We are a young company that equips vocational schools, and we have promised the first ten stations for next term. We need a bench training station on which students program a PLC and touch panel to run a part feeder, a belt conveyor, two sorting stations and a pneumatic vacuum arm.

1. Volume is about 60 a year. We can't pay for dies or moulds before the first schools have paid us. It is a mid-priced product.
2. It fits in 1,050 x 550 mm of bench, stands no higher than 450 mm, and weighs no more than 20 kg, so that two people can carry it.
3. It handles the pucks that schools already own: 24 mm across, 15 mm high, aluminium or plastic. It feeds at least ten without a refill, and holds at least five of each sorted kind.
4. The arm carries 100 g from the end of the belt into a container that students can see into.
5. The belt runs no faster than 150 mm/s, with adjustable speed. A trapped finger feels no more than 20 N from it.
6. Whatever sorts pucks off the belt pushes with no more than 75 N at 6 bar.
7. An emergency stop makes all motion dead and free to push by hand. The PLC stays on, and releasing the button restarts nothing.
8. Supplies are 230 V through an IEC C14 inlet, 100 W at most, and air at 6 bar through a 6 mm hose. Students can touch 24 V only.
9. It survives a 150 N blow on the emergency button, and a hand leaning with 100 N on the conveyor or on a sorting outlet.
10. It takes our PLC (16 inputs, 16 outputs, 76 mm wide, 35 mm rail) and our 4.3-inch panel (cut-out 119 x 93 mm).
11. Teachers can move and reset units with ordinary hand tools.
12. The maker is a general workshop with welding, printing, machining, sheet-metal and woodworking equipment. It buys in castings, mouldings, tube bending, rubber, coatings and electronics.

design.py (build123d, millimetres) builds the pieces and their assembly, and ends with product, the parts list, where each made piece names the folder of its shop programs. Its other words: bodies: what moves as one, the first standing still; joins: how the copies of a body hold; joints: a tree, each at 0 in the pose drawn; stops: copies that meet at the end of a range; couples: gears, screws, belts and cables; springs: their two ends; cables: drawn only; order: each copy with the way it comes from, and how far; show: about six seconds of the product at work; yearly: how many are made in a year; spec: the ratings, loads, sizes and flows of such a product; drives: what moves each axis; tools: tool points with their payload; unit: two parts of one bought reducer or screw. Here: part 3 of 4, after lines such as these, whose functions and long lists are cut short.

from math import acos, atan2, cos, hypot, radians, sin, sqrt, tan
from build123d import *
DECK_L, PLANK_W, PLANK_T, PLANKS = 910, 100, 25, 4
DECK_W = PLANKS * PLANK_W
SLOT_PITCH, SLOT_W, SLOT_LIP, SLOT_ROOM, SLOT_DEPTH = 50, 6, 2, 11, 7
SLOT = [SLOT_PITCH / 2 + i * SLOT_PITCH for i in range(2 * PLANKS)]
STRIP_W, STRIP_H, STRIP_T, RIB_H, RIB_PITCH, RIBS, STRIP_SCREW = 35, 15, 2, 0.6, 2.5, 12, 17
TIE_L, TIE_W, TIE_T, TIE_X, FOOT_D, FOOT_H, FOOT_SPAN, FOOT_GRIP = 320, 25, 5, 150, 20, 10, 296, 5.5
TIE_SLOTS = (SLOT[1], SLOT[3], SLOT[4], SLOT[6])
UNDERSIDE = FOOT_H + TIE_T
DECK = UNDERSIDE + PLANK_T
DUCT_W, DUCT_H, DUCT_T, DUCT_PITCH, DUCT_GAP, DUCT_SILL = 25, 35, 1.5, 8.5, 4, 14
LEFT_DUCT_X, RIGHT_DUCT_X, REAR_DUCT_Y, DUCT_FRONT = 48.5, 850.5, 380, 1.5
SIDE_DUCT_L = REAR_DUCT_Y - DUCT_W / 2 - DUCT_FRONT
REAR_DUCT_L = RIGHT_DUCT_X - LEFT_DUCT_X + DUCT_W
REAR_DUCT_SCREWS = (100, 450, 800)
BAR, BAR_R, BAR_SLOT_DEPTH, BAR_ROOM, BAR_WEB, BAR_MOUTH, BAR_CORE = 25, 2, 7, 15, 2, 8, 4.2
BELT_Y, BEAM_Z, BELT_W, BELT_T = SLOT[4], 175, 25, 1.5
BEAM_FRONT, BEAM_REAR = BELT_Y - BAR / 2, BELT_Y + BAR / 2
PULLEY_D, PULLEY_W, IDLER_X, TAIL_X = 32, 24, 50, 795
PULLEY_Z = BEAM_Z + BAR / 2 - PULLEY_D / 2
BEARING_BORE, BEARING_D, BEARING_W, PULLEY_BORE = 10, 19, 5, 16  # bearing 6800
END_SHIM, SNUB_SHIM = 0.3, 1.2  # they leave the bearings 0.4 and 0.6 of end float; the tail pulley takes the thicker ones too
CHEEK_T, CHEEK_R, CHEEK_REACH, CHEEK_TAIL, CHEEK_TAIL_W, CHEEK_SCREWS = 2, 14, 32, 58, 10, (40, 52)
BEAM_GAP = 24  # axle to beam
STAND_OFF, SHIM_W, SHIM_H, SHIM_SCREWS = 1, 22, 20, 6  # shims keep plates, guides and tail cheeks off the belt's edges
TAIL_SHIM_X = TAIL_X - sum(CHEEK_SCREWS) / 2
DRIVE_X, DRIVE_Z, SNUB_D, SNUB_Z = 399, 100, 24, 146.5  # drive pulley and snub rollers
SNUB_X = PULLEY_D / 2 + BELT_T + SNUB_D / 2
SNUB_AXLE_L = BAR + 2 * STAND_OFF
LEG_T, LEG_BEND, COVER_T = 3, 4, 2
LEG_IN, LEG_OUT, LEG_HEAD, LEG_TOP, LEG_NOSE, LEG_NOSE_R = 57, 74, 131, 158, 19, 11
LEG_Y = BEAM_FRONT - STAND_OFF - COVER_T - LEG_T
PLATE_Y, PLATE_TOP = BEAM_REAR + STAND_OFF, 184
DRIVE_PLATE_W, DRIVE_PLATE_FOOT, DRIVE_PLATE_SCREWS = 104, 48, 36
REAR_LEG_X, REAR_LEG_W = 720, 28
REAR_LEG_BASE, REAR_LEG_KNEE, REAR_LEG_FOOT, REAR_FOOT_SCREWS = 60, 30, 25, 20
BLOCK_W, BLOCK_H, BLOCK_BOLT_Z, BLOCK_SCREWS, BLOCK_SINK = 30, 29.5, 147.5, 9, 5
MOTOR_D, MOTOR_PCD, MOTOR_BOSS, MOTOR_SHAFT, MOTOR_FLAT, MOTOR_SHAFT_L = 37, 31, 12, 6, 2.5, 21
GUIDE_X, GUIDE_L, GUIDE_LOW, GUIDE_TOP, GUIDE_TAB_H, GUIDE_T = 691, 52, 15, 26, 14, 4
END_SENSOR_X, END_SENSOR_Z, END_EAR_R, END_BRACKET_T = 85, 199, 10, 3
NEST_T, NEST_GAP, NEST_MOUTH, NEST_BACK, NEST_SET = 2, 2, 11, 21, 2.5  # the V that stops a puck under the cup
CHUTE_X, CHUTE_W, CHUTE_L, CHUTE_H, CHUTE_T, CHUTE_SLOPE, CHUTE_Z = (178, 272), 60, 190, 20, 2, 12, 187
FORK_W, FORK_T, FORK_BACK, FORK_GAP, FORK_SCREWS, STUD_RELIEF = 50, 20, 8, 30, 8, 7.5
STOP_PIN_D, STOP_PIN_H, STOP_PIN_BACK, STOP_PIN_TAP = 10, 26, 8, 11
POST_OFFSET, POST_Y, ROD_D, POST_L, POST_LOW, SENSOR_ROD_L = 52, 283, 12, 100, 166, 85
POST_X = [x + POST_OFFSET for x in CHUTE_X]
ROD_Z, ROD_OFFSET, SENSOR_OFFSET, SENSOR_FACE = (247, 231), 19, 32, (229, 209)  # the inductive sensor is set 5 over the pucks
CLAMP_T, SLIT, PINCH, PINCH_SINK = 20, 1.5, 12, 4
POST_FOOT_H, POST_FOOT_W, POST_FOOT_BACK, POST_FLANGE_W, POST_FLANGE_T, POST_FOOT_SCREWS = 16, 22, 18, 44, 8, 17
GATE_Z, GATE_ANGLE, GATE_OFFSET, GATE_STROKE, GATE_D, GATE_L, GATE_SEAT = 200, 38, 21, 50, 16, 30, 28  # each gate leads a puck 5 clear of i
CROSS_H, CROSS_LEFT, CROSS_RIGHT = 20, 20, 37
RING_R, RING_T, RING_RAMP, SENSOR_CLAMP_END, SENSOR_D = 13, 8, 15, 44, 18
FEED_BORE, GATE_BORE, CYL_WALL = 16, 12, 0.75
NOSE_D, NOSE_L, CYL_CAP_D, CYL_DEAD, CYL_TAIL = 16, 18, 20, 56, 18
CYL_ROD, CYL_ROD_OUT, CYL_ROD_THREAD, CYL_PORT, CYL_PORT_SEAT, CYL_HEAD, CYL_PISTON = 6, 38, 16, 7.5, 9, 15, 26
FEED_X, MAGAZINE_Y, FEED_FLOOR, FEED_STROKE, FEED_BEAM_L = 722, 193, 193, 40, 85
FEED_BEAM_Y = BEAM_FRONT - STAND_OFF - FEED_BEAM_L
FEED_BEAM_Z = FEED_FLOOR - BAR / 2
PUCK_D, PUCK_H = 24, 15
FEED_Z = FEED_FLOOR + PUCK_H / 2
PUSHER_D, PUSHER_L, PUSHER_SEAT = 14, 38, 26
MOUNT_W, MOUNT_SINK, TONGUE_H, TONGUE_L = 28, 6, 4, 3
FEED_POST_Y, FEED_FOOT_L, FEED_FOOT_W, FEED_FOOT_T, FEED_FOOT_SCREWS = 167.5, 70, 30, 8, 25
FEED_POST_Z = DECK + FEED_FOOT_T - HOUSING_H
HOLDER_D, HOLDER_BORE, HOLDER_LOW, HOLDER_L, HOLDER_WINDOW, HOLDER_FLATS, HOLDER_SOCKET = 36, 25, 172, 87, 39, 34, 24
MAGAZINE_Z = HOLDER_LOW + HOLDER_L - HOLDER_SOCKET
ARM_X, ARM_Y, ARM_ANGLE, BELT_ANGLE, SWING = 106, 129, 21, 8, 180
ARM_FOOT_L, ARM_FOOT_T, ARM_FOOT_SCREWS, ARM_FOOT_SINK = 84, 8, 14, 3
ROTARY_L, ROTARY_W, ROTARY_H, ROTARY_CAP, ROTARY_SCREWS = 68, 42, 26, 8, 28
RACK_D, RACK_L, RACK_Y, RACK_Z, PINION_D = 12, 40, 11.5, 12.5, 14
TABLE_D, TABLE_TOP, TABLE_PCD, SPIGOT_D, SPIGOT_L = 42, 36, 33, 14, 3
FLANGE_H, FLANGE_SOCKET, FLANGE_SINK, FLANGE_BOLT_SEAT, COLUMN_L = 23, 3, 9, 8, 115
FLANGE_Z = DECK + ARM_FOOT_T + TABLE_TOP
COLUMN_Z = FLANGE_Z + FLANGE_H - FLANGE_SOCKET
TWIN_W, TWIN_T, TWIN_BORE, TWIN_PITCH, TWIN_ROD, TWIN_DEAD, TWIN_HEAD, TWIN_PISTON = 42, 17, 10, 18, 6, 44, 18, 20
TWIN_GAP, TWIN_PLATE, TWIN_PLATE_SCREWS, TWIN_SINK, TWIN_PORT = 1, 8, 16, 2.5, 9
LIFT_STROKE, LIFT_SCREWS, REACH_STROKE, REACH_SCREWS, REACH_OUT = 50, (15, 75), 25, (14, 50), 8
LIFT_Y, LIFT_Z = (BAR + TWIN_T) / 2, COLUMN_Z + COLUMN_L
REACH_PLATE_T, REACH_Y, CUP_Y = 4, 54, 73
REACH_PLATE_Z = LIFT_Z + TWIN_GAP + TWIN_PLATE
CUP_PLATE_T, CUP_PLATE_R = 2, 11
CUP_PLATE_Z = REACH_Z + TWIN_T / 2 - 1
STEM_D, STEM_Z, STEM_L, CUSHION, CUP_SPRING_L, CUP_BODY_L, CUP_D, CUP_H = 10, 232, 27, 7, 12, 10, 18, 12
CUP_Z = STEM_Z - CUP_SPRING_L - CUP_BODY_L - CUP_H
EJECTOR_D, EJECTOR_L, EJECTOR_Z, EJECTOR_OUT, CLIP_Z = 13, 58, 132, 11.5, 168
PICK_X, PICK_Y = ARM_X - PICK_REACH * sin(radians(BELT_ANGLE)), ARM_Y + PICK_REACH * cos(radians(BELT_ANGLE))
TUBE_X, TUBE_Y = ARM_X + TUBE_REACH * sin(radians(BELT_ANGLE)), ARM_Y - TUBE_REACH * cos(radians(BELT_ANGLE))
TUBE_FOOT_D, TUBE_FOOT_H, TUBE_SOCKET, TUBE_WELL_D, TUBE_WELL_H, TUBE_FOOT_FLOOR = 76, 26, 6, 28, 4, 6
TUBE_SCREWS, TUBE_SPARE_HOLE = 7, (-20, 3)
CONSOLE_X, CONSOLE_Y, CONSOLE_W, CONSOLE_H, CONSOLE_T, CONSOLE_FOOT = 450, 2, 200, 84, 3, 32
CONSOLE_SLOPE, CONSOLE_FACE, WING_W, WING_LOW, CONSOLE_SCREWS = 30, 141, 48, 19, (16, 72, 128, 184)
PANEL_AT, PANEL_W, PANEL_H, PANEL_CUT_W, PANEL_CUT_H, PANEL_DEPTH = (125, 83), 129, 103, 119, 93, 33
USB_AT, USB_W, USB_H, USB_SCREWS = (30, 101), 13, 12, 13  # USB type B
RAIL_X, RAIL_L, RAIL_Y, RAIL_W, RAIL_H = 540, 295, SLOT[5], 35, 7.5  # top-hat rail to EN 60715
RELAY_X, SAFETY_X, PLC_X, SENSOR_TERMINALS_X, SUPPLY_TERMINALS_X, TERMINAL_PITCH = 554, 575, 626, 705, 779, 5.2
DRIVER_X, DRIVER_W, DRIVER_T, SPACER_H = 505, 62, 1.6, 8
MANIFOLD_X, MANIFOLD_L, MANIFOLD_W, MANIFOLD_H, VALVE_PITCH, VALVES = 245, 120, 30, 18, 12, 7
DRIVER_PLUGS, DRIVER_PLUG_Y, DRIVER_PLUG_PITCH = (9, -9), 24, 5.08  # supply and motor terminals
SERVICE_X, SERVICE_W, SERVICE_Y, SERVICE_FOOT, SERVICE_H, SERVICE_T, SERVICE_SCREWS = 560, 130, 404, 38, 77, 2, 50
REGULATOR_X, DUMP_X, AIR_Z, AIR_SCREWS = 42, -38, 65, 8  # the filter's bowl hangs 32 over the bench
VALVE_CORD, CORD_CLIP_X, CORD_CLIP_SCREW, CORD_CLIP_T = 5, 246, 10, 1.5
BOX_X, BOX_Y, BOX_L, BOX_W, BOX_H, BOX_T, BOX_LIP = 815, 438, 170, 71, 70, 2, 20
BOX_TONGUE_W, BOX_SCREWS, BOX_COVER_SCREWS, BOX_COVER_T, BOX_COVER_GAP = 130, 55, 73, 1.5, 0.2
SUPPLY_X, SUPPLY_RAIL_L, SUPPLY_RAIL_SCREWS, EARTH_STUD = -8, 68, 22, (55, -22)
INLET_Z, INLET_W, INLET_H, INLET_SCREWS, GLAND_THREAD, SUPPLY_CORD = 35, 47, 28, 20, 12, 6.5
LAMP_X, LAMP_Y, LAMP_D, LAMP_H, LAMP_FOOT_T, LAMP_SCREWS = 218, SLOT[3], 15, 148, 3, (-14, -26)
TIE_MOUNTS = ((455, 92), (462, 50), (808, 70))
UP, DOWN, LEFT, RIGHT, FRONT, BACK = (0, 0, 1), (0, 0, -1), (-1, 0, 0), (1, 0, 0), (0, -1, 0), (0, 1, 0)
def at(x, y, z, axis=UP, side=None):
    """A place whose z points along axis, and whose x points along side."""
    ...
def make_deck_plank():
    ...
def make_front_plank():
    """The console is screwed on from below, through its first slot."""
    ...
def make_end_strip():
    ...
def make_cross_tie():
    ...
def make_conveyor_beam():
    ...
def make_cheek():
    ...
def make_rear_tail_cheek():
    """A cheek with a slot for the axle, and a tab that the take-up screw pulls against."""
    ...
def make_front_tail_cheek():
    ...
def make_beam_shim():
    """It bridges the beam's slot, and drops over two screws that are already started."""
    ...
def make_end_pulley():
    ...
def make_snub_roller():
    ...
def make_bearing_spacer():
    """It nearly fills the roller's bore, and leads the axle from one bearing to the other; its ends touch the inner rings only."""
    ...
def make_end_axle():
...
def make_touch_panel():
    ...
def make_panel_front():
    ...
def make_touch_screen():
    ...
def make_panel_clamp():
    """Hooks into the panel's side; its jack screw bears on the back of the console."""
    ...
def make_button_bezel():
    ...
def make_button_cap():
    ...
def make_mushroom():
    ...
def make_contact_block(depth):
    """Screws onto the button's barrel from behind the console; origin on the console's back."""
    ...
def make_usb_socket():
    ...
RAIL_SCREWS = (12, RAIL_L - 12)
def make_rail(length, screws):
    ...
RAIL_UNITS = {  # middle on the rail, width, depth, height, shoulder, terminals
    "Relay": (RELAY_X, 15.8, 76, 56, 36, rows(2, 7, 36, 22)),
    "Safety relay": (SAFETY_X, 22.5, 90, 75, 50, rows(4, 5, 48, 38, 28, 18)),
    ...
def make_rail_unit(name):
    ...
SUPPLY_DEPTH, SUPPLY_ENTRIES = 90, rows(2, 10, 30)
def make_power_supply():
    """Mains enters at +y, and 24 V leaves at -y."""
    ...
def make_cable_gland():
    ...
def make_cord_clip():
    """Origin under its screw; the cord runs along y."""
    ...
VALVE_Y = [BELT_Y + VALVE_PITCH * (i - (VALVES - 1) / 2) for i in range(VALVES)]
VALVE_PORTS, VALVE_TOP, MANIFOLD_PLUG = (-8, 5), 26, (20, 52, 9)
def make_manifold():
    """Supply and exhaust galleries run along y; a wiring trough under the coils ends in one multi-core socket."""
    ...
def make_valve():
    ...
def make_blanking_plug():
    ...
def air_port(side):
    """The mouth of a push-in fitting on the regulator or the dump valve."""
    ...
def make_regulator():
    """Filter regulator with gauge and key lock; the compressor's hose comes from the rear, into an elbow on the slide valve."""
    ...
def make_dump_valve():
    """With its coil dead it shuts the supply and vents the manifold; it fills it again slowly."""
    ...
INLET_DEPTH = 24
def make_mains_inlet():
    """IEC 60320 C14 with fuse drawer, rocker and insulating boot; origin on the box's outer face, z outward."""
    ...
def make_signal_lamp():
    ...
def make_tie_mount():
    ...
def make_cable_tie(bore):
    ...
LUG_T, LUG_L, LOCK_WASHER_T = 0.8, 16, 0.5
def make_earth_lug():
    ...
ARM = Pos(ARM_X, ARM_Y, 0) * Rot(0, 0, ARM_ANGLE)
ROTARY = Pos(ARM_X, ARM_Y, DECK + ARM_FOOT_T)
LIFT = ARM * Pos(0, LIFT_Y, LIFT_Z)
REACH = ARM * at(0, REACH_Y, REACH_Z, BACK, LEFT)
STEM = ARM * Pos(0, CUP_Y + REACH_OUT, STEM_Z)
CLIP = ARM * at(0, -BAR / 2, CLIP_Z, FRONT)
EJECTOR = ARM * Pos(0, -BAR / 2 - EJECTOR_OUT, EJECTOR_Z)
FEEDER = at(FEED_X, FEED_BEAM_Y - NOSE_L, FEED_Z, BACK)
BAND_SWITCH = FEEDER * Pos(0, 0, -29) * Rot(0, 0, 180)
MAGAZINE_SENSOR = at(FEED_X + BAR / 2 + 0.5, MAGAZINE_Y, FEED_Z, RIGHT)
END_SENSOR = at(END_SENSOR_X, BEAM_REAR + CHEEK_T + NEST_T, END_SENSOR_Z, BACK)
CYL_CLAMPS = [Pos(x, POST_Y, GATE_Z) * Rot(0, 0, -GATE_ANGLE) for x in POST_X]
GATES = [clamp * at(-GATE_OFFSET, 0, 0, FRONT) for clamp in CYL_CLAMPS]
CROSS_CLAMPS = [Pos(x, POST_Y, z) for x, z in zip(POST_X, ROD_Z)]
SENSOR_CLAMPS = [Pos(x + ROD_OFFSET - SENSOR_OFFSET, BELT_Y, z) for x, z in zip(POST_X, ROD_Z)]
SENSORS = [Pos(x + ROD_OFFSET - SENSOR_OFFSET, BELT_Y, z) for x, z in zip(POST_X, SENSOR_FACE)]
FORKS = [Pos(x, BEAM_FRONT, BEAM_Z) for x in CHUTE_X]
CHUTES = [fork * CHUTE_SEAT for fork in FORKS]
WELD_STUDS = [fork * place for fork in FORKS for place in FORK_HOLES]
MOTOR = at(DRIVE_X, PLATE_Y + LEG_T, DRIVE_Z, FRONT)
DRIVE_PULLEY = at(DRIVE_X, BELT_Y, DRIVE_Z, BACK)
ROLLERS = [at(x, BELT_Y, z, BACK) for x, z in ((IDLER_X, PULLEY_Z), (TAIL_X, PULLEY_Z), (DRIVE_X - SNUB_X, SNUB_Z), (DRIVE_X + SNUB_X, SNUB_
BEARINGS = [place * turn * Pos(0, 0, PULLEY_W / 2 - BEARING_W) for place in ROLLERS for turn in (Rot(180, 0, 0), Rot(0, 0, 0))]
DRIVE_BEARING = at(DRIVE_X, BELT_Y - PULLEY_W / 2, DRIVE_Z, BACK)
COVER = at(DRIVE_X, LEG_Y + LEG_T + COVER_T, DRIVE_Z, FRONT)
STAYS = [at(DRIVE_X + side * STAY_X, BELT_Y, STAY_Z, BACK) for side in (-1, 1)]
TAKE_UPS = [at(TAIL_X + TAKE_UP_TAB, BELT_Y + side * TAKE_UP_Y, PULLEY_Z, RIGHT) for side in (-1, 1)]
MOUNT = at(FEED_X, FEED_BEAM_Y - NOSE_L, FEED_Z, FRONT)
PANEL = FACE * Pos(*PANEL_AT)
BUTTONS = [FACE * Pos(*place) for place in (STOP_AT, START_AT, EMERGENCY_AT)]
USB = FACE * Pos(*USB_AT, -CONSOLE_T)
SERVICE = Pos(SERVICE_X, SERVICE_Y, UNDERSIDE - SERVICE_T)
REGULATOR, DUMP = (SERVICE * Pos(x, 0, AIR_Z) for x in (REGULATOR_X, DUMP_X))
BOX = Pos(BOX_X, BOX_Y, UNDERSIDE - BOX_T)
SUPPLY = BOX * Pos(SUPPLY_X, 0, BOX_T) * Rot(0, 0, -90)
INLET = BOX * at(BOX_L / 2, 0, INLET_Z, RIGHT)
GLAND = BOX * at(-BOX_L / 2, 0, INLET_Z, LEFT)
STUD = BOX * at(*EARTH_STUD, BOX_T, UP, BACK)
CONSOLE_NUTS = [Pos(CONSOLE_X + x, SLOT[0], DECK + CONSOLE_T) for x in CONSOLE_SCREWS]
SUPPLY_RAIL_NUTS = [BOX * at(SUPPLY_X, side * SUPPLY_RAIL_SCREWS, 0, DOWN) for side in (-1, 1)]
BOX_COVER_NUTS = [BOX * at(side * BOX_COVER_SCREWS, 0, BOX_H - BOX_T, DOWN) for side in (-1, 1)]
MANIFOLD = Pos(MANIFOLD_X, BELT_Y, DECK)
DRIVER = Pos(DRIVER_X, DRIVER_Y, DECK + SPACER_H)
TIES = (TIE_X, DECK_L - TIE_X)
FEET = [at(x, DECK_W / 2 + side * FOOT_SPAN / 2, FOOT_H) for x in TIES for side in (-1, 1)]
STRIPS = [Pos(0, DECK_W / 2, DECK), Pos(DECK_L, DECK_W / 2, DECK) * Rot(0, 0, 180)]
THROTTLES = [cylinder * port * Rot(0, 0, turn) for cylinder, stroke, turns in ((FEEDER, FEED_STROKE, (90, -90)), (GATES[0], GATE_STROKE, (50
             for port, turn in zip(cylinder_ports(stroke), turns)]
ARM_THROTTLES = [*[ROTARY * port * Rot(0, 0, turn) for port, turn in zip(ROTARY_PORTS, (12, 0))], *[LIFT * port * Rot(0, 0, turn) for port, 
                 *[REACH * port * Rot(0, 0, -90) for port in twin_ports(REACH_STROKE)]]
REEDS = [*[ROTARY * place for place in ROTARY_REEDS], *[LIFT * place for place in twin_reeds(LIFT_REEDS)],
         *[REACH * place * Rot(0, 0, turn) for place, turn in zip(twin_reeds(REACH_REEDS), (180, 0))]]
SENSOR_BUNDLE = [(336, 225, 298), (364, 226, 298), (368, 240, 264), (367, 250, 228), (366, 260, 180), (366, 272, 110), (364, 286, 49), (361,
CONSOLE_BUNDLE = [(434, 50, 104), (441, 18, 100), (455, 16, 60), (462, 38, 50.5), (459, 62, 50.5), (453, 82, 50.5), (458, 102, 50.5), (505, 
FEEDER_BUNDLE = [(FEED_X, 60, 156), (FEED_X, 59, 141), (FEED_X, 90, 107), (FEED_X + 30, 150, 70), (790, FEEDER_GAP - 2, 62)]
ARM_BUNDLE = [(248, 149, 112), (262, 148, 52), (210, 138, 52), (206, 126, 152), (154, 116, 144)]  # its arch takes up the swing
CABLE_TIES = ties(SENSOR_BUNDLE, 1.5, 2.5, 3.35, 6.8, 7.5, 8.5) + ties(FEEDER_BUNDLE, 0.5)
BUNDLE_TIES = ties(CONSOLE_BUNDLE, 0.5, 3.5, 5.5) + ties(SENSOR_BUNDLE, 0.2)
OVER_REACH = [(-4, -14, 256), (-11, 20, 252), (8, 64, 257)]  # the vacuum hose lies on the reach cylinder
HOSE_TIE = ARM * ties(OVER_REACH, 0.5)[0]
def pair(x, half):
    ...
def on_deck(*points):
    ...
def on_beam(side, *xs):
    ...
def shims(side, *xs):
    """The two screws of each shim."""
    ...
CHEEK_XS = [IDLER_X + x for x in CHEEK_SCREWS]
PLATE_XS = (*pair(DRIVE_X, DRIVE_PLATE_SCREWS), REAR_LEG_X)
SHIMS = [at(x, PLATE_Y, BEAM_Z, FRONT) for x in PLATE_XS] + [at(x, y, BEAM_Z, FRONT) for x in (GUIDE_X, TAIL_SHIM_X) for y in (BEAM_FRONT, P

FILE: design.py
# Every screw that goes into a slot nut: the nut's place on the profile's face, and the thickness that it clamps
DECK_FIXINGS = {
    "Tie screw": ([at(x, y, UNDERSIDE, DOWN) for x in TIES for y in TIE_SLOTS], TIE_T),
    "Service screw": ([at(x, SLOT[7], UNDERSIDE, DOWN) for x in pair(SERVICE_X, SERVICE_SCREWS)], SERVICE_T),
    "Tray screw": ([at(x, SLOT[7], UNDERSIDE, DOWN) for x in pair(BOX_X, BOX_SCREWS)], BOX_T),
    "Duct screw": (on_deck(*[(x, y) for x in (LEFT_DUCT_X, RIGHT_DUCT_X) for y in SIDE_DUCT_SCREWS], *[(x, SLOT[7]) for x in REAR_DUCT_SCREWS]), DUCT_T),
    "Rail screw": (on_deck(*[(RAIL_X + x, RAIL_Y) for x in RAIL_SCREWS]), 1),
    "Driver screw": (on_deck(*[(x, y) for x in pair(DRIVER_X, SLOT_PITCH / 2) for y in SLOT[5:7]]), SPACER_H + DRIVER_T),
    "Lamp screw": (on_deck(*[(LAMP_X + x, LAMP_Y) for x in LAMP_SCREWS]), LAMP_FOOT_T),
    "Manifold screw": (on_deck((MANIFOLD_X, SLOT[3]), (MANIFOLD_X, SLOT[5])), MANIFOLD_H - 4),
    "Leg screw": (on_deck(*[(x, SLOT[4]) for x in pair(REAR_LEG_X, REAR_FOOT_SCREWS)], *[(x, SLOT[5]) for half in (DRIVE_PLATE_SCREWS, (LEG_IN + LEG_OUT) / 2) for x in pair(DRIVE_X, half)]), LEG_T),
    "Feeder foot screw": (on_deck(*[(x, SLOT[3]) for x in pair(FEED_X, FEED_FOOT_SCREWS)]), FEED_FOOT_T),
    "Arm foot screw": (on_deck(*[(x, SLOT[2]) for x in pair(ARM_X, ARM_FOOT_SCREWS)]), ARM_FOOT_T - ARM_FOOT_SINK),
    "Tube foot screw": (on_deck(*[(x, SLOT[1]) for x in pair(TUBE_X, TUBE_SCREWS)]), TUBE_FOOT_FLOOR),
    "Cord clip screw": (on_deck((CORD_CLIP_X + CORD_CLIP_SCREW, SLOT[6])), 2 * CORD_CLIP_T),
}
BEAM_FIXINGS = {
    "Cheek screw": (on_beam(FRONT, *CHEEK_XS), CHEEK_T),
    "Tail cheek screw": (shims(FRONT, TAIL_SHIM_X) + shims(BACK, TAIL_SHIM_X), STAND_OFF + CHEEK_T),
    "Bracket screw": (on_beam(BACK, *CHEEK_XS), CHEEK_T + NEST_T + END_BRACKET_T),
    "Block screw": ([at(x, BELT_Y, BEAM_Z - BAR / 2, DOWN) for x in pair(DRIVE_X, BLOCK_SCREWS)], BLOCK_H - BLOCK_SINK),
    "Beam screw": (shims(BACK, *PLATE_XS), STAND_OFF + LEG_T),
    "Guide screw": (shims(FRONT, GUIDE_X) + shims(BACK, GUIDE_X), STAND_OFF + GUIDE_T),
    "Chute bracket screw": (on_beam(FRONT, *[x for chute in CHUTE_X for x in pair(chute, FORK_SCREWS)]), FORK_BACK),
    "Post foot screw": (on_beam(BACK, *[x for post in POST_X for x in pair(post, POST_FOOT_SCREWS)]), POST_FLANGE_T),
}
SLOT_FIXINGS = {
    **DECK_FIXINGS, **BEAM_FIXINGS,
    "Holder screw": ([at(FEED_X + side[0] * BAR / 2, MAGAZINE_Y, FEED_BEAM_Z, side) for side in (LEFT, RIGHT)], (HOLDER_FLATS - BAR) / 2),
    "Lift screw": ([ARM * at(0, BAR / 2, LIFT_Z - z, BACK, UP) for z in LIFT_SCREWS], TWIN_T - TWIN_SINK),
    "Clip screw": ([ARM * at(0, -BAR / 2, CLIP_Z + 2, FRONT, UP)], 2.5),
}
SLOT_NUTS = [place for places, grip in SLOT_FIXINGS.values() for place in places]


def slot_screws(name):
    places, grip = SLOT_FIXINGS[name]
    return [place * Pos(0, 0, grip) for place in places]


# Thread locker goes on the screws of the motor, the drive pulley, the axles and the arm
SCREWS = {
    "Tie screw": "ISO7380 M4x10", "Service screw": "ISO7380 M4x8", "Duct screw": "ISO7380 M4x8", "Rail screw": "ISO7380 M4x6", "Driver screw": "ISO4762 M4x16",
    "Lamp screw": "ISO7380 M4x8", "Manifold screw": "ISO4762 M4x20", "Leg screw": "ISO7380 M4x8", "Feeder foot screw": "ISO4762 M4x14", "Arm foot screw": "ISO7380 M4x10",
    "Tube foot screw": "ISO4762 M4x12", "Console screw": "ISO4762 M4x25", "Cheek screw": "ISO7380 M4x8", "Bracket screw": "ISO7380 M4x12", "Block screw": "ISO4762 M4x30",
    "Beam screw": "ISO7380 M4x10", "Guide screw": "ISO7380 M4x10", "Chute bracket screw": "ISO4762 M4x14", "Post foot screw": "ISO4762 M4x14", "Holder screw": "ISO7380 M4x10",
    "Lift screw": "ISO7380 M4x20", "Clip screw": "ISO7380 M4x8", "Strip screw": "ISO10642 M3x8", "Foot screw": "ISO7380 M4x10", "Axle screw": "ISO7380 M5x10",
    "Snub screw": "ISO7380 M4x10", "Block bolt": "ISO4762 M5x35", "Motor screw": "ISO10642 M3x8", "Pulley set screw": "ISO4026 M4x12", "Stop pin screw": "ISO7380 M4x10",
    "Pinch screw": "ISO4762 M4x16", "Clamp set screw": "ISO4026 M3x6", "Post screw": "ISO10642 M5x16", "Feeder beam screw": "ISO4762 M5x30", "Mount screw": "ISO4762 M5x25",
    "Rotary screw": "ISO4762 M4x25", "Flange screw": "ISO4762 M3x20", "Column screw": "ISO4762 M5x25", "Reach plate screw": "ISO10642 M3x10", "Reach screw": "ISO7380 M4x10",
    "Cup plate screw": "ISO7380 M3x8", "Reed screw": f"ISO7380 M3x{REED_SCREW}", "USB screw": "ISO7380 M3x8", "Regulator screw": "ISO7380 M4x8", "Inlet screw": "ISO7380 M3x8",
    "Earth stud": "ISO7380 M4x8", "Jack screw": f"ISO4762 M4x{JACK_L}", "Front leg screw": "ISO10642 M4x12", "Cord clip screw": "ISO7380 M4x8",
    "Take-up screw": "ISO7380 M4x30", "Stay screw": "ISO7380 M4x10", "Stub screw": "ISO7380 M5x8", "Dump valve screw": "ISO7380 M4x8", "Tray screw": "ISO7380 M4x8",
    "Supply rail screw": "ISO7380 M4x6", "Supply cover screw": "ISO7380 M4x8",
}


def screw(name):
    standard, thread = SCREWS[name].split(" M")
    make = {"ISO4762": make_cap_screw, "ISO7380": make_button_screw, "ISO10642": make_flat_screw, "ISO4026": make_set_screw}[standard]
    return make(*map(int, thread.split("x")))


def copies(piece, places):
    return [place * piece for place in places]


def screws(name, places=None):
    return copies(screw(name), places or slot_screws(name))


def both(place, half):
    return [place * Pos(x, 0, 0) for x in (-half, half)]


if __name__ == "__main__":
    guide, bezel = make_belt_guide(), make_button_bezel()
    assembly = Compound(children=[
        Pos(DECK_L / 2, PLANK_W / 2, DECK - PLANK_T / 2) * make_front_plank(),  # Front plank-1
        *copies(make_deck_plank(), [Pos(DECK_L / 2, PLANK_W * (i + 0.5), DECK - PLANK_T / 2) for i in range(1, PLANKS)]),  # Deck plank
        *copies(make_slot_nut(), SLOT_NUTS),  # Slot nut
        *copies(make_end_strip(), STRIPS),  # End strip
        *screws("Strip screw", [strip * Pos(STRIP_SCREW, y, STRIP_T + RIB_H) for strip in STRIPS for y in pair(0, (DECK_W - PLANK_W) / 2)]),  # Strip screw
        *copies(make_cross_tie(), [Pos(x, DECK_W / 2, FOOT_H) for x in TIES]),  # Cross tie
        *screws("Tie screw"),  # Tie screw
        *copies(make_rubber_foot(), FEET),  # Rubber foot
        *screws("Foot screw", [foot * at(0, 0, -FOOT_GRIP, DOWN) for foot in FEET]),  # Foot screw
        LEFT_DUCT * make_left_duct(),  # Left duct-1
        RIGHT_DUCT * make_right_duct(),  # Right duct-1
        REAR_DUCT * make_rear_duct(),  # Rear duct-1
        *copies(make_duct_lid(SIDE_DUCT_L), [LEFT_DUCT, RIGHT_DUCT]),  # Side duct lid
        REAR_DUCT * make_duct_lid(REAR_DUCT_L),  # Rear duct lid-1
        *screws("Duct screw"),  # Duct screw

        at(IDLER_X + BEAM_GAP, BELT_Y, BEAM_Z, RIGHT) * make_conveyor_beam(),  # Conveyor beam-1
        *copies(make_cheek(), [at(IDLER_X, y, PULLEY_Z, FRONT) for y in (BEAM_FRONT, BEAM_REAR + CHEEK_T)]),  # Cheek
        at(TAIL_X, BEAM_FRONT - STAND_OFF, PULLEY_Z, FRONT, LEFT) * make_front_tail_cheek(),  # Front tail cheek-1
        at(TAIL_X, BEAM_REAR + STAND_OFF, PULLEY_Z, BACK, LEFT) * make_rear_tail_cheek(),  # Rear tail cheek-1
        *screws("Cheek screw", slot_screws("Cheek screw") + slot_screws("Tail cheek screw")),  # Cheek screw
        *copies(make_end_pulley(), ROLLERS[:2]),  # End pulley
        *copies(make_snub_roller(), ROLLERS[2:]),  # Snub roller
        ROLLERS[0] * make_end_axle(),  # End axle-1
        ROLLERS[1] * make_tail_axle(),  # Tail axle-1
        *screws("Take-up screw", TAKE_UPS),  # Take-up screw
        *copies(make_nut(4, 7, 3.2), [place * at(0, 0, -CHEEK_T, DOWN) for place in TAKE_UPS]),  # Take-up nut
        *copies(make_snub_axle(), ROLLERS[2:]),  # Snub axle
        *copies(make_ring(BEARING_BORE, 12.9, BEARING_W), [*BEARINGS, DRIVE_BEARING]),  # Inner ring
        *copies(make_ring(13.4, BEARING_D, BEARING_W), [*BEARINGS, DRIVE_BEARING]),  # Outer ring
        *copies(make_bearing_spacer(), ROLLERS),  # Bearing spacer
        *copies(make_ring(10.1, 12.9, END_SHIM), [place * Pos(0, 0, BEARING_W) for place in BEARINGS[:2]]),  # End shim
        *copies(make_ring(10.1, 12.9, SNUB_SHIM), [place * Pos(0, 0, BEARING_W) for place in BEARINGS[2:]]),  # Snub shim
        *screws("Axle screw", [place * Pos(0, 0, BEARING_W + (BAR - PULLEY_W) / 2 + CHEEK_T) for place in BEARINGS[:2]]),  # Axle screw
        *screws("Snub screw", [place * Pos(0, 0, SNUB_AXLE_L / 2 + LEG_T) for place in ROLLERS[2:]]),  # Snub screw
        *screws("Front leg screw", [at(x, LEG_Y, SNUB_Z, FRONT) for x in pair(DRIVE_X, SNUB_X)]),  # Front leg screw
        Pos(0, BELT_Y, 0) * make_belt(),  # Belt-1
        Pos(DRIVE_X, PLATE_Y, DECK) * make_drive_plate(),  # Drive plate-1
        Pos(DRIVE_X, LEG_Y, DECK) * make_left_leg(),  # Left leg-1
        Pos(DRIVE_X, LEG_Y, DECK) * make_right_leg(),  # Right leg-1
        Pos(REAR_LEG_X, PLATE_Y, DECK) * make_rear_leg(),  # Rear leg-1
        *screws("Leg screw"),  # Leg screw
        *screws("Beam screw"),  # Beam screw
        *copies(make_beam_shim(), SHIMS),  # Beam shim
        COVER * make_drive_cover(),  # Drive cover-1
        COVER * at(0, 0, 0, DOWN) * make_stub_axle(),  # Stub axle-1
        *screws("Stub screw", [COVER * Pos(0, 0, COVER_T)]),  # Stub screw
        *copies(make_snub_axle(), STAYS),  # Cover stay
        *screws("Stay screw", [stay * end for end in (at(0, 0, SNUB_AXLE_L / 2 + LEG_T), at(0, 0, -SNUB_AXLE_L / 2 - COVER_T, DOWN)) for stay in STAYS]),  # Stay screw
        Pos(DRIVE_X, BELT_Y, BEAM_Z - BAR / 2) * make_beam_block(),  # Beam block-1
        *screws("Block screw"),  # Block screw
        *screws("Block bolt", [at(DRIVE_X, BELT_Y + BLOCK_FRONT + BLOCK_SINK, BLOCK_BOLT_Z, FRONT)]),  # Block bolt
        at(DRIVE_X, PLATE_Y + LEG_T, BLOCK_BOLT_Z, BACK) * make_nut(5, 8, 4.7),  # Block nut-1
        MOTOR * make_gearmotor(),  # Gearmotor-1
        MOTOR * make_motor_shaft(),  # Motor shaft-1
        *screws("Motor screw", [MOTOR * Pos(0, 0, LEG_T) * place for place in PolarLocations(MOTOR_PCD / 2, 4, 45).local_locations]),  # Motor screw
        DRIVE_PULLEY * make_drive_pulley(),  # Drive pulley-1
        *screws("Pulley set screw", [DRIVE_PULLEY * at(MOTOR_FLAT + 12, 0, SET_SCREW_Z, RIGHT)]),  # Pulley set screw
        *copies(guide, [at(GUIDE_X, y, BEAM_Z, FRONT) for y in (BEAM_FRONT - STAND_OFF, BEAM_REAR + STAND_OFF + GUIDE_T)]),  # Belt guide
        *screws("Guide screw"),  # Guide screw

        Pos(PICK_X, PICK_Y, NEST_Z) * make_end_stop(),  # End stop-1
        at(END_SENSOR_X, BEAM_REAR + CHEEK_T + NEST_T + END_BRACKET_T, END_SENSOR_Z, FRONT) * make_sensor_bracket(),  # Sensor bracket-1
        *screws("Bracket screw"),  # Bracket screw
        *copies(make_small_sensor(), [END_SENSOR, MAGAZINE_SENSOR]),  # Part sensor
        *copies(make_nut(8, 13, 4), [END_SENSOR * Pos(0, 0, END_BRACKET_T), at(FEED_X + HOLDER_FLATS / 2, MAGAZINE_Y, FEED_Z, RIGHT)]),  # Part sensor nut

        *copies(make_chute_bracket(), FORKS),  # Chute bracket
        *screws("Chute bracket screw"),  # Chute bracket screw
        *copies(make_chute(), CHUTES),  # Chute
        *copies(make_weld_stud(), WELD_STUDS),  # Chute stud
        *copies(make_nut(4, 7, 3.2), [stud * at(0, 0, -FORK_T, DOWN) for stud in WELD_STUDS]),  # Chute nut
        *copies(make_stop_pin(), [chute * Pos(0, STOP_PIN_BACK - CHUTE_L, 0) for chute in CHUTES]),  # Stop pin
        *screws("Stop pin screw", [chute * at(0, STOP_PIN_BACK - CHUTE_L, -CHUTE_T, DOWN) for chute in CHUTES]),  # Stop pin screw
        *copies(make_post_foot(), [Pos(x, POST_Y, BEAM_Z) for x in POST_X]),  # Post foot
        *screws("Post foot screw"),  # Post foot screw
        *copies(make_post(), [Pos(x, POST_Y, POST_LOW) for x in POST_X]),  # Post
        *copies(make_cylinder_clamp(), CYL_CLAMPS),  # Cylinder clamp
        *copies(make_cross_clamp(), CROSS_CLAMPS),  # Cross clamp
        *copies(make_sensor_rod(), [at(x + ROD_OFFSET, BELT_Y - CLAMP_T / 2 - 1, z, BACK) for x, z in zip(POST_X, ROD_Z)]),  # Sensor rod
        *copies(make_sensor_clamp(), SENSOR_CLAMPS),  # Sensor clamp
        *screws("Pinch screw", [*[at(x + POST_FOOT_W / 2 - PINCH_SINK, POST_Y + PINCH, BEAM_Z, RIGHT) for x in POST_X],
                                *[clamp * at(PINCH, PINCH_SINK - CLAMP_T / 2, 0, FRONT) for clamp in CYL_CLAMPS],
                                *[clamp * at(-PINCH, PINCH_SINK - CLAMP_T / 2, 0, FRONT) for clamp in CROSS_CLAMPS],
                                *[clamp * Pos(ROD_OFFSET + PINCH, 0, CROSS_H / 2 - PINCH_SINK) for clamp in CROSS_CLAMPS]]),  # Pinch screw
        *screws("Clamp set screw", [clamp * at(SENSOR_OFFSET + ROD_D / 2 + 6, 0, 0, RIGHT) for clamp in SENSOR_CLAMPS]),  # Clamp set screw
        SENSORS[0] * make_barrel_sensor(),  # Optical sensor-1
        SENSORS[1] * make_barrel_sensor(),  # Inductive sensor-1
        *copies(make_nut(SENSOR_D, 24, 4), [SENSOR_CLAMPS[0] * Pos(0, 0, z) for z in (RING_T / 2, -RING_T / 2 - 4)]),  # Optical sensor nut
        *copies(make_nut(SENSOR_D, 24, 4), [SENSOR_CLAMPS[1] * Pos(0, 0, z) for z in (RING_T / 2, -RING_T / 2 - 4)]),  # Inductive sensor nut
        *copies(make_sensor_plug(), [sensor * Pos(0, 0, PLUG_Z) for sensor in SENSORS]),  # Sensor plug
        *copies(make_plug_nut(), [sensor * Pos(0, 0, PLUG_Z) for sensor in SENSORS]),  # Plug nut
        *copies(make_cylinder(GATE_BORE, GATE_STROKE), GATES),  # Gate cylinder
        *copies(make_cylinder_rod(GATE_BORE, GATE_STROKE), GATES),  # Gate rod
        *copies(make_nut(NOSE_D, 24, 8), [gate * Pos(0, 0, CLAMP_T / 2) for gate in GATES]),  # Nose nut
        *copies(make_gate(), [gate * Pos(0, 0, GATE_SEAT) for gate in GATES]),  # Gate
        *copies(make_nut(CYL_ROD, 10, 3), [*[gate * Pos(0, 0, GATE_SEAT - 3) for gate in GATES], FEEDER * Pos(0, 0, PUSHER_SEAT - 3)]),  # Rod nut
        *copies(make_throttle(knob=True), THROTTLES),  # Flow control

        Pos(FEED_X, FEED_POST_Y, DECK) * make_feeder_foot(),  # Feeder foot-1
        *screws("Feeder foot screw"),  # Feeder foot screw
        Pos(FEED_X, FEED_POST_Y, FEED_POST_Z) * make_feeder_post(),  # Feeder post-1
        *screws("Post screw", [at(FEED_X, FEED_POST_Y, DECK + 0.05, DOWN)]),  # Post screw
        at(FEED_X, FEED_BEAM_Y, FEED_BEAM_Z, BACK) * make_feeder_beam(),  # Feeder beam-1
        *screws("Feeder beam screw", [Pos(FEED_X, FEED_POST_Y, FEED_FLOOR - BAR_SLOT_DEPTH)]),  # Feeder beam screw
        MOUNT * make_cylinder_mount(),  # Cylinder mount-1
        MOUNT * at(NOSE_D / 2 + 6, 0, -NOSE_L / 2, RIGHT) * make_set_screw(4, 6),  # Nose set screw-1
        *screws("Mount screw", [at(FEED_X, FEED_BEAM_Y - NOSE_L + MOUNT_SINK, FEED_BEAM_Z, FRONT)]),  # Mount screw
        FEEDER * make_cylinder(FEED_BORE, FEED_STROKE),  # Feed cylinder-1
        FEEDER * make_cylinder_rod(FEED_BORE, FEED_STROKE),  # Feed rod-1
        FEEDER * Pos(0, 0, PUSHER_SEAT) * make_pusher(),  # Pusher-1
        BAND_SWITCH * make_band_switch(),  # Band switch-1
        BAND_SWITCH * make_switch_band(),  # Switch band-1
        BAND_SWITCH * make_band_screw(),  # Band screw-1
        Pos(FEED_X, MAGAZINE_Y, HOLDER_LOW) * make_magazine_holder(),  # Magazine holder-1
        *screws("Holder screw"),  # Holder screw
        Pos(FEED_X, MAGAZINE_Y, HOLDER_LOW + HOLDER_WINDOW) * make_magazine_liner(),  # Magazine liner-1
        Pos(FEED_X, MAGAZINE_Y, MAGAZINE_Z) * make_magazine_tube(),  # Magazine tube-1
        *copies(make_puck(), [Pos(FEED_X, MAGAZINE_Y, FEED_FLOOR + i * PUCK_H) for i in (0, 2)]),  # Metal puck
        *copies(make_puck(), [Pos(FEED_X, MAGAZINE_Y, FEED_FLOOR + i * PUCK_H) for i in (1, 3)]),  # Plastic puck

        Pos(ARM_X, ARM_Y, DECK) * make_arm_foot(),  # Arm foot-1
        *screws("Arm foot screw"),  # Arm foot screw
        ROTARY * make_rotary_body(),  # Rotary body-1
        ROTARY * make_rotary_cap(-1),  # Rotary end cap-1
        ROTARY * make_rotary_cap(1),  # Rotary stop cap-1
        ROTARY * Pos(0, 0, LOW_BEARING_Z) * make_ring(10.03, 19, 5),  # Lower table bearing-1
        ROTARY * Pos(0, 0, TOP_BEARING_Z) * make_ring(15.03, 24, 5),  # Upper table bearing-1
        ROTARY * Rot(0, 0, ARM_ANGLE) * make_rotary_table(),  # Rotary table-1
        *copies(make_rack_piston(), [ROTARY * Rot(0, 0, turn) * at(RACK_AT, RACK_Y, RACK_Z, RIGHT, DOWN) for turn in (0, 180)]),  # Rack piston
        *screws("Rotary screw", both(ROTARY * Pos(0, 0, ROTARY_H - 6.5), ROTARY_SCREWS)),  # Rotary screw
        ARM * Pos(0, 0, FLANGE_Z) * make_arm_flange(),  # Arm flange-1
        *screws("Flange screw", [ARM * Pos(0, 0, FLANGE_Z + FLANGE_H - FLANGE_SINK) * place for place in PolarLocations(TABLE_PCD / 2, 4).local_locations]),  # Flange screw
        ARM * Pos(0, 0, COLUMN_Z) * make_arm_column(),  # Arm column-1
        *screws("Column screw", [ARM * at(0, 0, FLANGE_Z + FLANGE_BOLT_SEAT, DOWN)]),  # Column screw
        LIFT * make_twin_cylinder(LIFT_STROKE, screws=LIFT_SCREWS),  # Lift cylinder-1
        LIFT * make_twin_rods(LIFT_STROKE, 0),  # Lift rods-1
        *screws("Lift screw"),  # Lift screw
        ARM * Pos(0, LIFT_Y, REACH_PLATE_Z) * make_reach_plate(),  # Reach plate-1
        *screws("Reach plate screw", both(ARM * Pos(0, LIFT_Y, REACH_PLATE_Z + REACH_PLATE_T), TWIN_PLATE_SCREWS)),  # Reach plate screw
        REACH * make_twin_cylinder(REACH_STROKE, taps=REACH_TAPS),  # Reach cylinder-1
        REACH * make_twin_rods(REACH_STROKE, REACH_OUT),  # Reach rods-1
        *screws("Reach screw", [REACH * place * Pos(0, 0, REACH_PLATE_T) for place in REACH_TAPS]),  # Reach screw
        ARM * Pos(0, CUP_Y + REACH_OUT - CUP_OVERHANG, CUP_PLATE_Z) * make_cup_plate(),  # Cup plate-1
        *screws("Cup plate screw", both(ARM * Pos(0, CUP_Y + REACH_OUT - CUP_OVERHANG, CUP_PLATE_Z + CUP_PLATE_T), TWIN_PLATE_SCREWS)),  # Cup plate screw
        STEM * make_plunger_sleeve(),  # Plunger sleeve-1
        STEM * make_plunger(),  # Plunger-1
        STEM * Pos(0, 0, -CUP_SPRING_L) * make_ring(7.5, 8.5, CUP_SPRING_L),  # Plunger spring-1
        *copies(make_nut(STEM_D, 16, 5), [STEM * Pos(0, 0, z - STEM_Z) for z in (CUP_PLATE_Z - 5, CUP_PLATE_Z + CUP_PLATE_T)]),  # Sleeve nut
        STEM * Pos(0, 0, CUP_Z - STEM_Z) * make_suction_cup(),  # Suction cup-1
        CLIP * make_ejector_clip(),  # Ejector clip-1
        *screws("Clip screw"),  # Clip screw
        EJECTOR * make_vacuum_ejector(),  # Vacuum ejector-1
        *copies(make_throttle(knob=False), ARM_THROTTLES),  # Arm flow control
        *copies(make_reed_switch(), REEDS),  # Reed switch
        *screws("Reed screw", [place * Pos(0, 0, REED_SCREW) for place in REEDS]),  # Reed screw
        Pos(TUBE_X, TUBE_Y, DECK) * make_tube_foot(),  # Tube foot-1
        *screws("Tube foot screw"),  # Tube foot screw
        Pos(TUBE_X, TUBE_Y, DECK + TUBE_FOOT_H - TUBE_SOCKET) * make_collecting_tube(),  # Collecting tube-1

        Pos(CONSOLE_X, CONSOLE_Y, DECK) * make_console(),  # Console-1
        *copies(make_clinch_nut(), CONSOLE_NUTS + SUPPLY_RAIL_NUTS + BOX_COVER_NUTS),  # Clinch nut
        *screws("Console screw", [at(CONSOLE_X + x, SLOT[0], UNDERSIDE + SLOT_DEPTH, DOWN) for x in CONSOLE_SCREWS]),  # Console screw
        PANEL * make_touch_panel(),  # Touch panel-1
        PANEL * Pos(0, 0, PANEL_BEZEL - 0.8) * make_panel_front(),  # Panel front-1
        PANEL * Pos(0, 0, PANEL_BEZEL - 0.8) * make_touch_screen(),  # Touch screen-1
        *copies(make_panel_clamp(), [PANEL * Rot(0, 0, turn) for turn in (0, 180)]),  # Panel clamp
        *screws("Jack screw", both(PANEL * at(0, 0, -CONSOLE_T - JACK_L, DOWN), JACK_X)),  # Jack screw
        BUTTONS[0] * bezel,  # Stop bezel-1
        BUTTONS[0] * make_button_cap(),  # Stop button-1
        BUTTONS[1] * bezel,  # Start bezel-1
        BUTTONS[1] * make_button_cap(),  # Start button-1
        BUTTONS[2] * bezel,  # Emergency bezel-1
        BUTTONS[2] * make_mushroom(),  # Emergency button-1
        *copies(make_contact_block(34), [button * Pos(0, 0, -CONSOLE_T) for button in BUTTONS[:2]]),  # Contact block
        BUTTONS[2] * Pos(0, 0, -CONSOLE_T) * make_contact_block(48),  # Emergency contacts-1
        USB * make_usb_socket(),  # USB socket-1
        *screws("USB screw", both(USB * Pos(0, 0, CONSOLE_T), USB_SCREWS)),  # USB screw
        *copies(make_tie_mount(), on_deck(*TIE_MOUNTS)),  # Tie mount

        Pos(RAIL_X, RAIL_Y, DECK) * make_rail(RAIL_L, RAIL_SCREWS),  # Mounting rail-1
        *screws("Rail screw"),  # Rail screw
        Pos(PLC_X, RAIL_Y, DECK) * make_rail_unit("PLC"),  # PLC-1
        Pos(RELAY_X, RAIL_Y, DECK) * make_rail_unit("Relay"),  # Relay-1
        Pos(SAFETY_X, RAIL_Y, DECK) * make_rail_unit("Safety relay"),  # Safety relay-1
        Pos(SENSOR_TERMINALS_X, RAIL_Y, DECK) * make_rail_unit("Sensor terminals"),  # Sensor terminals-1
        Pos(SUPPLY_TERMINALS_X, RAIL_Y, DECK) * make_rail_unit("Supply terminals"),  # Supply terminals-1
        DRIVER * make_motor_driver(),  # Motor driver-1
        *copies(make_ring(4.3, 8, SPACER_H), SLOT_FIXINGS["Driver screw"][0]),  # Board spacer
        *screws("Driver screw"),  # Driver screw
        Pos(LAMP_X, LAMP_Y, DECK) * make_signal_lamp(),  # Signal lamp-1
        *screws("Lamp screw"),  # Lamp screw
        MANIFOLD * make_manifold(),  # Manifold-1
        *copies(make_valve(), [Pos(MANIFOLD_X, y, DECK + MANIFOLD_H) for y in VALVE_Y]),  # Valve
        Pos(MANIFOLD_X + VALVE_PORTS[1], VALVE_Y[0], DECK + MANIFOLD_H + VALVE_TOP) * make_blanking_plug(),  # Blanking plug-1
        *screws("Manifold screw"),  # Manifold screw
        *copies(make_cord_clip(), SLOT_FIXINGS["Cord clip screw"][0]),  # Cord clip
        *screws("Cord clip screw"),  # Cord clip screw
        SERVICE * make_service_bracket(),  # Service bracket-1
        *screws("Service screw"),  # Service screw
        REGULATOR * make_regulator(),  # Filter regulator-1
        *screws("Regulator screw", both(REGULATOR * at(0, -SERVICE_T, 0, FRONT), AIR_SCREWS)),  # Regulator screw
        DUMP * make_dump_valve(),  # Dump valve-1
        *screws("Dump valve screw", both(DUMP * at(0, -SERVICE_T, 0, FRONT), AIR_SCREWS)),  # Dump valve screw
        BOX * make_supply_tray(),  # Supply tray-1
        *screws("Tray screw"),  # Tray screw
        SUPPLY * Pos(-SUPPLY_RAIL_L / 2, 0, 0) * make_rail(SUPPLY_RAIL_L, pair(SUPPLY_RAIL_L / 2, SUPPLY_RAIL_SCREWS)),  # Supply rail-1
        *screws("Supply rail screw", both(SUPPLY * Pos(0, 0, 1), SUPPLY_RAIL_SCREWS)),  # Supply rail screw
        SUPPLY * make_power_supply(),  # Power supply-1
        GLAND * make_cable_gland(),  # Cable gland-1
        GLAND * at(0, 0, -BOX_T, DOWN) * make_nut(GLAND_THREAD, 18, 6),  # Gland nut-1
        BOX * make_supply_cover(),  # Supply cover-1
        *screws("Supply cover screw", both(BOX * Pos(0, 0, BOX_H + BOX_COVER_T), BOX_COVER_SCREWS)),  # Supply cover screw
        INLET * make_mains_inlet(),  # Mains inlet-1
        *screws("Inlet screw", [INLET * Pos(0, y, 3) for y in pair(0, INLET_SCREWS)]),  # Inlet screw
        *copies(make_nut(3, 5.5, 2.4), [INLET * at(0, y, -BOX_T, DOWN) for y in pair(0, INLET_SCREWS)]),  # Inlet nut
        *screws("Earth stud", [STUD * at(0, 0, -BOX_T, DOWN)]),  # Earth stud
        STUD * make_ring(4.3, 8, LOCK_WASHER_T),  # Earth washer-1
        STUD * Pos(0, 0, LOCK_WASHER_T) * make_earth_lug(),  # Earth lug-1
        STUD * Pos(0, 0, LOCK_WASHER_T + LUG_T) * make_nut(4, 7, 3.2),  # Earth nut-1
        *copies(make_cable_tie(7.6), CABLE_TIES),  # Cable tie
        *copies(make_cable_tie(9.4), BUNDLE_TIES),  # Bundle tie
        HOSE_TIE * make_cable_tie(6),  # Hose tie-1
    ])


# ---------------------------------------------------------------- hoses and leads
def point(place, x=0, y=0, z=0):
    return [round(v, 3) for v in (place * Pos(x, y, z)).position]


def way(place, x=0, y=0, z=1):
    return [round(v, 5) for v in (place * Pos(x, y, z)).position - place.position]


def free(*places, body="frame", sweep=45):
    """Corners of a run, each with its body and with the length over which it is rounded."""
    return [(body, Vector(p), sweep) for p in places]


def on_arm(body, *places):
    return free(*[point(ARM, *p) for p in places], body=body)


def leaving(place, outlet, direction, straight, body="frame"):
    start = Vector(point(place, *outlet))
    return free(start, start + Vector(way(place, *direction)) * straight, body=body)


def strand(bundle, k, radius, count=6):
    """The k-th of count cables that lie round a bundle's middle."""
    middle, side, turn, run = [Vector(p) for p in bundle], Vector(1, 1, 1), radians(360 * k / count), []
    for before, here, after in zip(middle[:1] + middle, middle, middle[1:] + middle[-1:]):
        along = (after - before).normalized()
        side = (side - along * side.dot(along)).normalized()
        run.append(here + (side * cos(turn) + along.cross(side) * sin(turn)) * radius)
    return free(*run)


def cable(d, finish, *runs):
    """Follows the runs with their corners rounded: it passes the places where each bend begins and ends."""
    route, through = [corner for run in runs for corner in run], []
    for i, ((body, start, sweep), (next_body, end, next_sweep)) in enumerate(zip(route, route[1:])):
        span, is_first, is_last = end - start, i == 0, i == len(route) - 2
        near = 0 if is_first else min(sweep, span.length / (1 if is_last else 2))
        far = 0 if is_last else min(next_sweep, span.length / (1 if is_first else 2))
        marks = [(body, near), (next_body, span.length - far)] if body == next_body else []  # it hangs free from one body to the next
        for owner, distance in marks if span.length - near - far > 1 else marks[is_last:is_last + 1]:
            through.append([owner, [round(v, 1) for v in start + span.normalized() * distance], [round(v, 3) for v in span.normalized()]])
    return {"d": d, "finish": finish, "through": through}


HOSE, MAIN_HOSE, LEAD, PLUG_LEAD, WIRE = 4, 6, 3, 4, 2
BLACK_LEAD, GREY_LEAD, PALE_LEAD, BLUE_LEAD, RED_LEAD, BROWN_LEAD, EARTH_LEAD = "black rubber", *[f"#{rgb} plastic" for rgb in ("7d8296", "c9c4c0", "2850b4", "b42820", "6e4628", "8cb43c")]
FERRULE = 5.5  # a single core goes this far into its terminal
CORD_Z = DECK + CORD_CLIP_T + VALVE_CORD / 2
APRON = REAR_DUCT_Y - 30  # runs square up to the rear duct here


def valve(number, port, rise):
    x, y, z = MANIFOLD_X + VALVE_PORTS[port], VALVE_Y[number], DECK + MANIFOLD_H + VALVE_TOP
    return free((x, y, z), (x, y, z + rise))


def throttle(place, straight=15, body="frame"):
    return leaving(place, THROTTLE_OUTLET, RIGHT, straight, body)[::-1]


def reed(number, straight=10, body="frame"):
    return leaving(REEDS[number], (REED_TAIL, 0, REED_H / 2), LEFT, straight, body)


def terminal(unit, k, y=APRON - 14, pushed_in=0):
    middle, width, depth, height, shoulder, entries = RAIL_UNITS[unit]
    x, z = middle + entries[k][0], DECK + entries[k][1]
    return free((x, y, z), (x, RAIL_Y + depth / 2 - pushed_in, z), sweep=12)


def lane(k):
    """Place (from the duct's middle, and height) of the k-th lead in a duct."""
    return 7.5 - 3 * (k % 2), DECK + DUCT_SILL + 2.5 + 3 * (k // 2 % 4)


def rear_duct(start, end, offset, z, sweep=11):
    return free((start, APRON, z), (start, REAR_DUCT_Y + offset, z), (end, REAR_DUCT_Y + offset, z), (end, APRON, z), sweep=sweep)


def right_duct(start, end, offset, z, sweep=11):
    x = RIGHT_DUCT_X + offset
    return free((RIGHT_DUCT_X - 28, start, z), (x, start, z), (x, REAR_DUCT_Y + offset, z), (end, REAR_DUCT_Y + offset, z), (end, APRON, z), sweep=sweep)


def to_input(ducts, start, k):
    """Through the ducts to the k-th sensor terminal."""
    entry = terminal("Sensor terminals", k, APRON - 24)
    return ducts(start, rear_gap(entry[0][1].X), *lane(k)) + entry


def arm_hose(number, port, k):
    return valve(number, port, 28 + 2 * number) + strand(ARM_BUNDLE, k, 4.4)


def arm_lead(k):
    """From behind the lamp, past the valves, to its terminal."""
    x = VALVE_GAP - 18 - 3 * (k % 2)
    z = DECK + 2 + 3 * (k // 2)
    return free((x - 20, 215, z), (x, 245, z), (x, 315, z)) + to_input(rear_duct, VALVE_GAP - 7, k + 2)


def from_arm(k):
    """With a bight that the swing takes up."""
    return free((166, 130 + 3.5 * k, 66), (178, 144 + 3.5 * k, 130), (190 + 3.5 * (k % 2), 196, 124 + 3.5 * (k // 2))) + arm_lead(k)


def wire(finish, one, other, k):
    """A single core in a loop behind the rail; one and other are (unit, terminal)."""
    y = APRON - 20 + 2.2 * (k % 15)
    return cable(WIRE, finish, terminal(*one, y, FERRULE)[::-1], terminal(*other, y, FERRULE))


def driver_plug(plug, pole, straight=16):
    return leaving(DRIVER, (DRIVER_PLUGS[plug] + (pole - 0.5) * DRIVER_PLUG_PITCH, DRIVER_PLUG_Y + 3, DRIVER_T + 4), BACK, straight)


def from_inlet(x, y):
    return leaving(INLET, (x, y, -INLET_DEPTH), DOWN, 10)


def supply_entry(face, k):
    """Into the supply's mains face (BACK) or its 24 V face (FRONT)."""
    x, z = SUPPLY_ENTRIES[k]
    return leaving(SUPPLY, (x, face[1] * (SUPPLY_DEPTH / 2 - FERRULE), z), face, FERRULE + 8)[::-1]


CORD_END = (SUPPLY_GAP, APRON + 2, 56)


def console_lead(k, start, *under):
    return start + free(*under) + strand(CONSOLE_BUNDLE, k, 3.2)


def button_back(number, depth, x=6):
    return leaving(BUTTONS[number], (x, 0, -CONSOLE_T - depth), DOWN, 12)


def panel_port(number, straight=14):
    return leaving(PANEL, (*PANEL_PORTS[number], -PANEL_DEPTH - 2), DOWN, straight)

# A lead of several cores is drawn as one cable, to one of its terminals
AIR = [
    cable(MAIN_HOSE, BLUE_LEAD, free(point(REGULATOR * air_port(LEFT)), point(DUMP * air_port(RIGHT)))),
    cable(MAIN_HOSE, BLUE_LEAD, leaving(DUMP * air_port(LEFT), (0, 0, 0), UP, 26), free((AIR_GAP - 9, REAR_DUCT_Y, 48), (MANIFOLD_X - 6, REAR_DUCT_Y, 48), sweep=24),
          leaving(MANIFOLD, (-8, MANIFOLD_L / 2 + 10, 9), BACK, 30)[::-1]),
    cable(HOSE, BLACK_LEAD, arm_hose(0, 0, 0), on_arm("column", (16, -37, 94), (0, -24, 101), (0, -24, EJECTOR_Z))),
    # The vacuum hose's two loops give for lift and reach
    cable(MAIN_HOSE, BLACK_LEAD, leaving(EJECTOR, (0, 0, EJECTOR_L), UP, 11, "column"), on_arm("column", (-17, -79, 239), (-1, -37, 283)),
          on_arm("head", *OVER_REACH), on_arm("cup", (35, 61, 242)), leaving(STEM, CUP_PORT, RIGHT, 17, "cup")[::-1]),
    # The reach cylinder's hoses and leads hang in a bight beside the lift, which leaves them 30 or more to spare at its full stroke
    cable(HOSE, BLACK_LEAD, arm_hose(1, 1, 1), on_arm("column", (26, -26, 97), (31, 1, 83), (41, 72, 83), (42, 79, 130)), on_arm("head", (31, 64, 172)), throttle(ARM_THROTTLES[4], 26, "head")),
    cable(HOSE, BLACK_LEAD, arm_hose(1, 0, 2), on_arm("column", (21, -24, 105), (27, 2, 92), (36, 64, 96), (36, 70, 140)), on_arm("head", (34, 44, 178), (31, -4, 184)), throttle(ARM_THROTTLES[5], 18, "head")),
    cable(HOSE, BLACK_LEAD, arm_hose(2, 0, 3), on_arm("column", (-3, -40, 88), (-20, -15, 106), (-18, -2, 128), (-28, 1, 161)), throttle(ARM_THROTTLES[2], 16, "column")),
    cable(HOSE, BLACK_LEAD, arm_hose(2, 1, 4), on_arm("column", (-7, -44, 86), (-27, -20, 106), (-14, -13, 134), (-15, -15, 169)), throttle(ARM_THROTTLES[3], 21, "column")),
    cable(HOSE, BLACK_LEAD, arm_hose(3, 0, 5)[:4], free((204, 146, 46), (166, 172, 43), (118, 170, 43)), throttle(ARM_THROTTLES[0], 12)),
    cable(HOSE, BLACK_LEAD, valve(3, 1, 38), free((240, 176, 122), (234, 157, 58)), throttle(ARM_THROTTLES[1], 30)),
    *[cable(HOSE, BLACK_LEAD, throttle(THROTTLES[k], 17)[::-1], strand(FEEDER_BUNDLE, k, 2, 2), right_duct(FEEDER_GAP + 3, VALVE_GAP + 5, 5.5 - 4.5 * k, 62, 14)[1:], free((VALVE_GAP + 5 - 3 * k, 300, 120)),
            valve(4, 1 - k, 42)[::-1]) for k in (0, 1)],
    cable(HOSE, BLACK_LEAD, valve(5, 1, 30), free((258, 292, 128), (274, 316, 160)), throttle(THROTTLES[2], 22)),
    cable(HOSE, BLACK_LEAD, valve(5, 0, 34), free((240, 292, 134), (300, 335, 158)), throttle(THROTTLES[3], 19)),
    cable(HOSE, BLACK_LEAD, valve(6, 1, 22), free((266, 290, 116), (280, 318, 162)), throttle(THROTTLES[4], 23)),
    cable(HOSE, BLACK_LEAD, valve(6, 0, 24), free((262, 298, 112), (330, 305, 140), (392, 340, 152)), throttle(THROTTLES[5], 18)),
]

SIGNALS = [
    *[cable(PLUG_LEAD, GREY_LEAD, leaving(SENSORS[k], (PLUG_OUTLET[0], 0, PLUG_Z + PLUG_OUTLET[2]), RIGHT, 40)[:2 - k], strand(SENSOR_BUNDLE, k, 2, 2)[k:],
            rear_duct(SENSOR_GAP + 2 - 3 * k, TERMINAL_GAP - 5 + 5 * k, 8, 46 + 4.5 * k, 16)[1:], terminal("Sensor terminals", k, APRON - 26)) for k in (0, 1)],
    cable(LEAD, PALE_LEAD, reed(0, 9), free((71, 171, 65), (91, 190, 44), (170, 196, 42)), arm_lead(0)),
    cable(LEAD, PALE_LEAD, reed(1, 9), free((141, 171, 65), (152, 198, 46)), arm_lead(1)),
    cable(LEAD, PALE_LEAD, reed(2, 16, "column"), on_arm("column", (27, -2, 160), (18, -25, 139), (20, -31, 114)), from_arm(2)),
    cable(LEAD, PALE_LEAD, reed(3, 15, "column"), on_arm("column", (23, -7, 113), (26, -18, 103)), from_arm(3)),
    cable(LEAD, PALE_LEAD, reed(4, 13, "head"), on_arm("head", (-45, 28, 228)),
          on_arm("column", (-40, 13, 186), (-30, -20, 183), (-21, -23, 205), (-13, 2, 204), (-14, 0, 121), (-17, -20, 112), (-5, -33, 101)), from_arm(4)),
    cable(LEAD, PALE_LEAD, reed(5, 11, "head"), on_arm("head", (38, -6, 232), (38, 10, 200), (40, 50, 190)), on_arm("column", (42, 66, 146), (42, 60, 108), (24, 10, 105), (27, -11, 97)), from_arm(5)),
    cable(LEAD, GREY_LEAD, leaving(END_SENSOR, (0, 0, SMALL_SENSOR_L), UP, 18), free((89, 286, 168), (124, 244, 166), (190, 243, 165), (214, 270, 100), (218, 315, 56)), to_input(rear_duct, VALVE_GAP - 4, 8)),
    cable(LEAD, GREY_LEAD, leaving(MAGAZINE_SENSOR, (0, 0, SMALL_SENSOR_L), UP, 14), free((776, 192, 58)), to_input(right_duct, FEEDER_GAP - 6, 9)),
    cable(LEAD, "#b8a0a4 plastic", leaving(BAND_SWITCH, (0, BAND_SWITCH_Y, -12), DOWN, 12), free((736, 48, 208), (736, 58, 150), (772, 70, 75), (782, 70, 46), (812, 70, 46)), to_input(right_duct, side_gap(70), 10)),
    cable(LEAD, BLACK_LEAD, leaving(BUTTONS[0], (6, -19, -26), FRONT, 10), strand(CONSOLE_BUNDLE, 0, 3.2)[1:], to_input(right_duct, FEEDER_GAP - 3, 11)),
    cable(LEAD, BLACK_LEAD, console_lead(1, button_back(1, 34), (460, 76, 100)), to_input(right_duct, FEEDER_GAP, 12)),
    cable(LEAD, BLACK_LEAD, console_lead(2, button_back(2, 48), (426, 88, 100)), right_duct(FEEDER_GAP + 3, SAFETY_GAP - 6, -3, 60), terminal("Safety relay", 0, APRON - 10)),
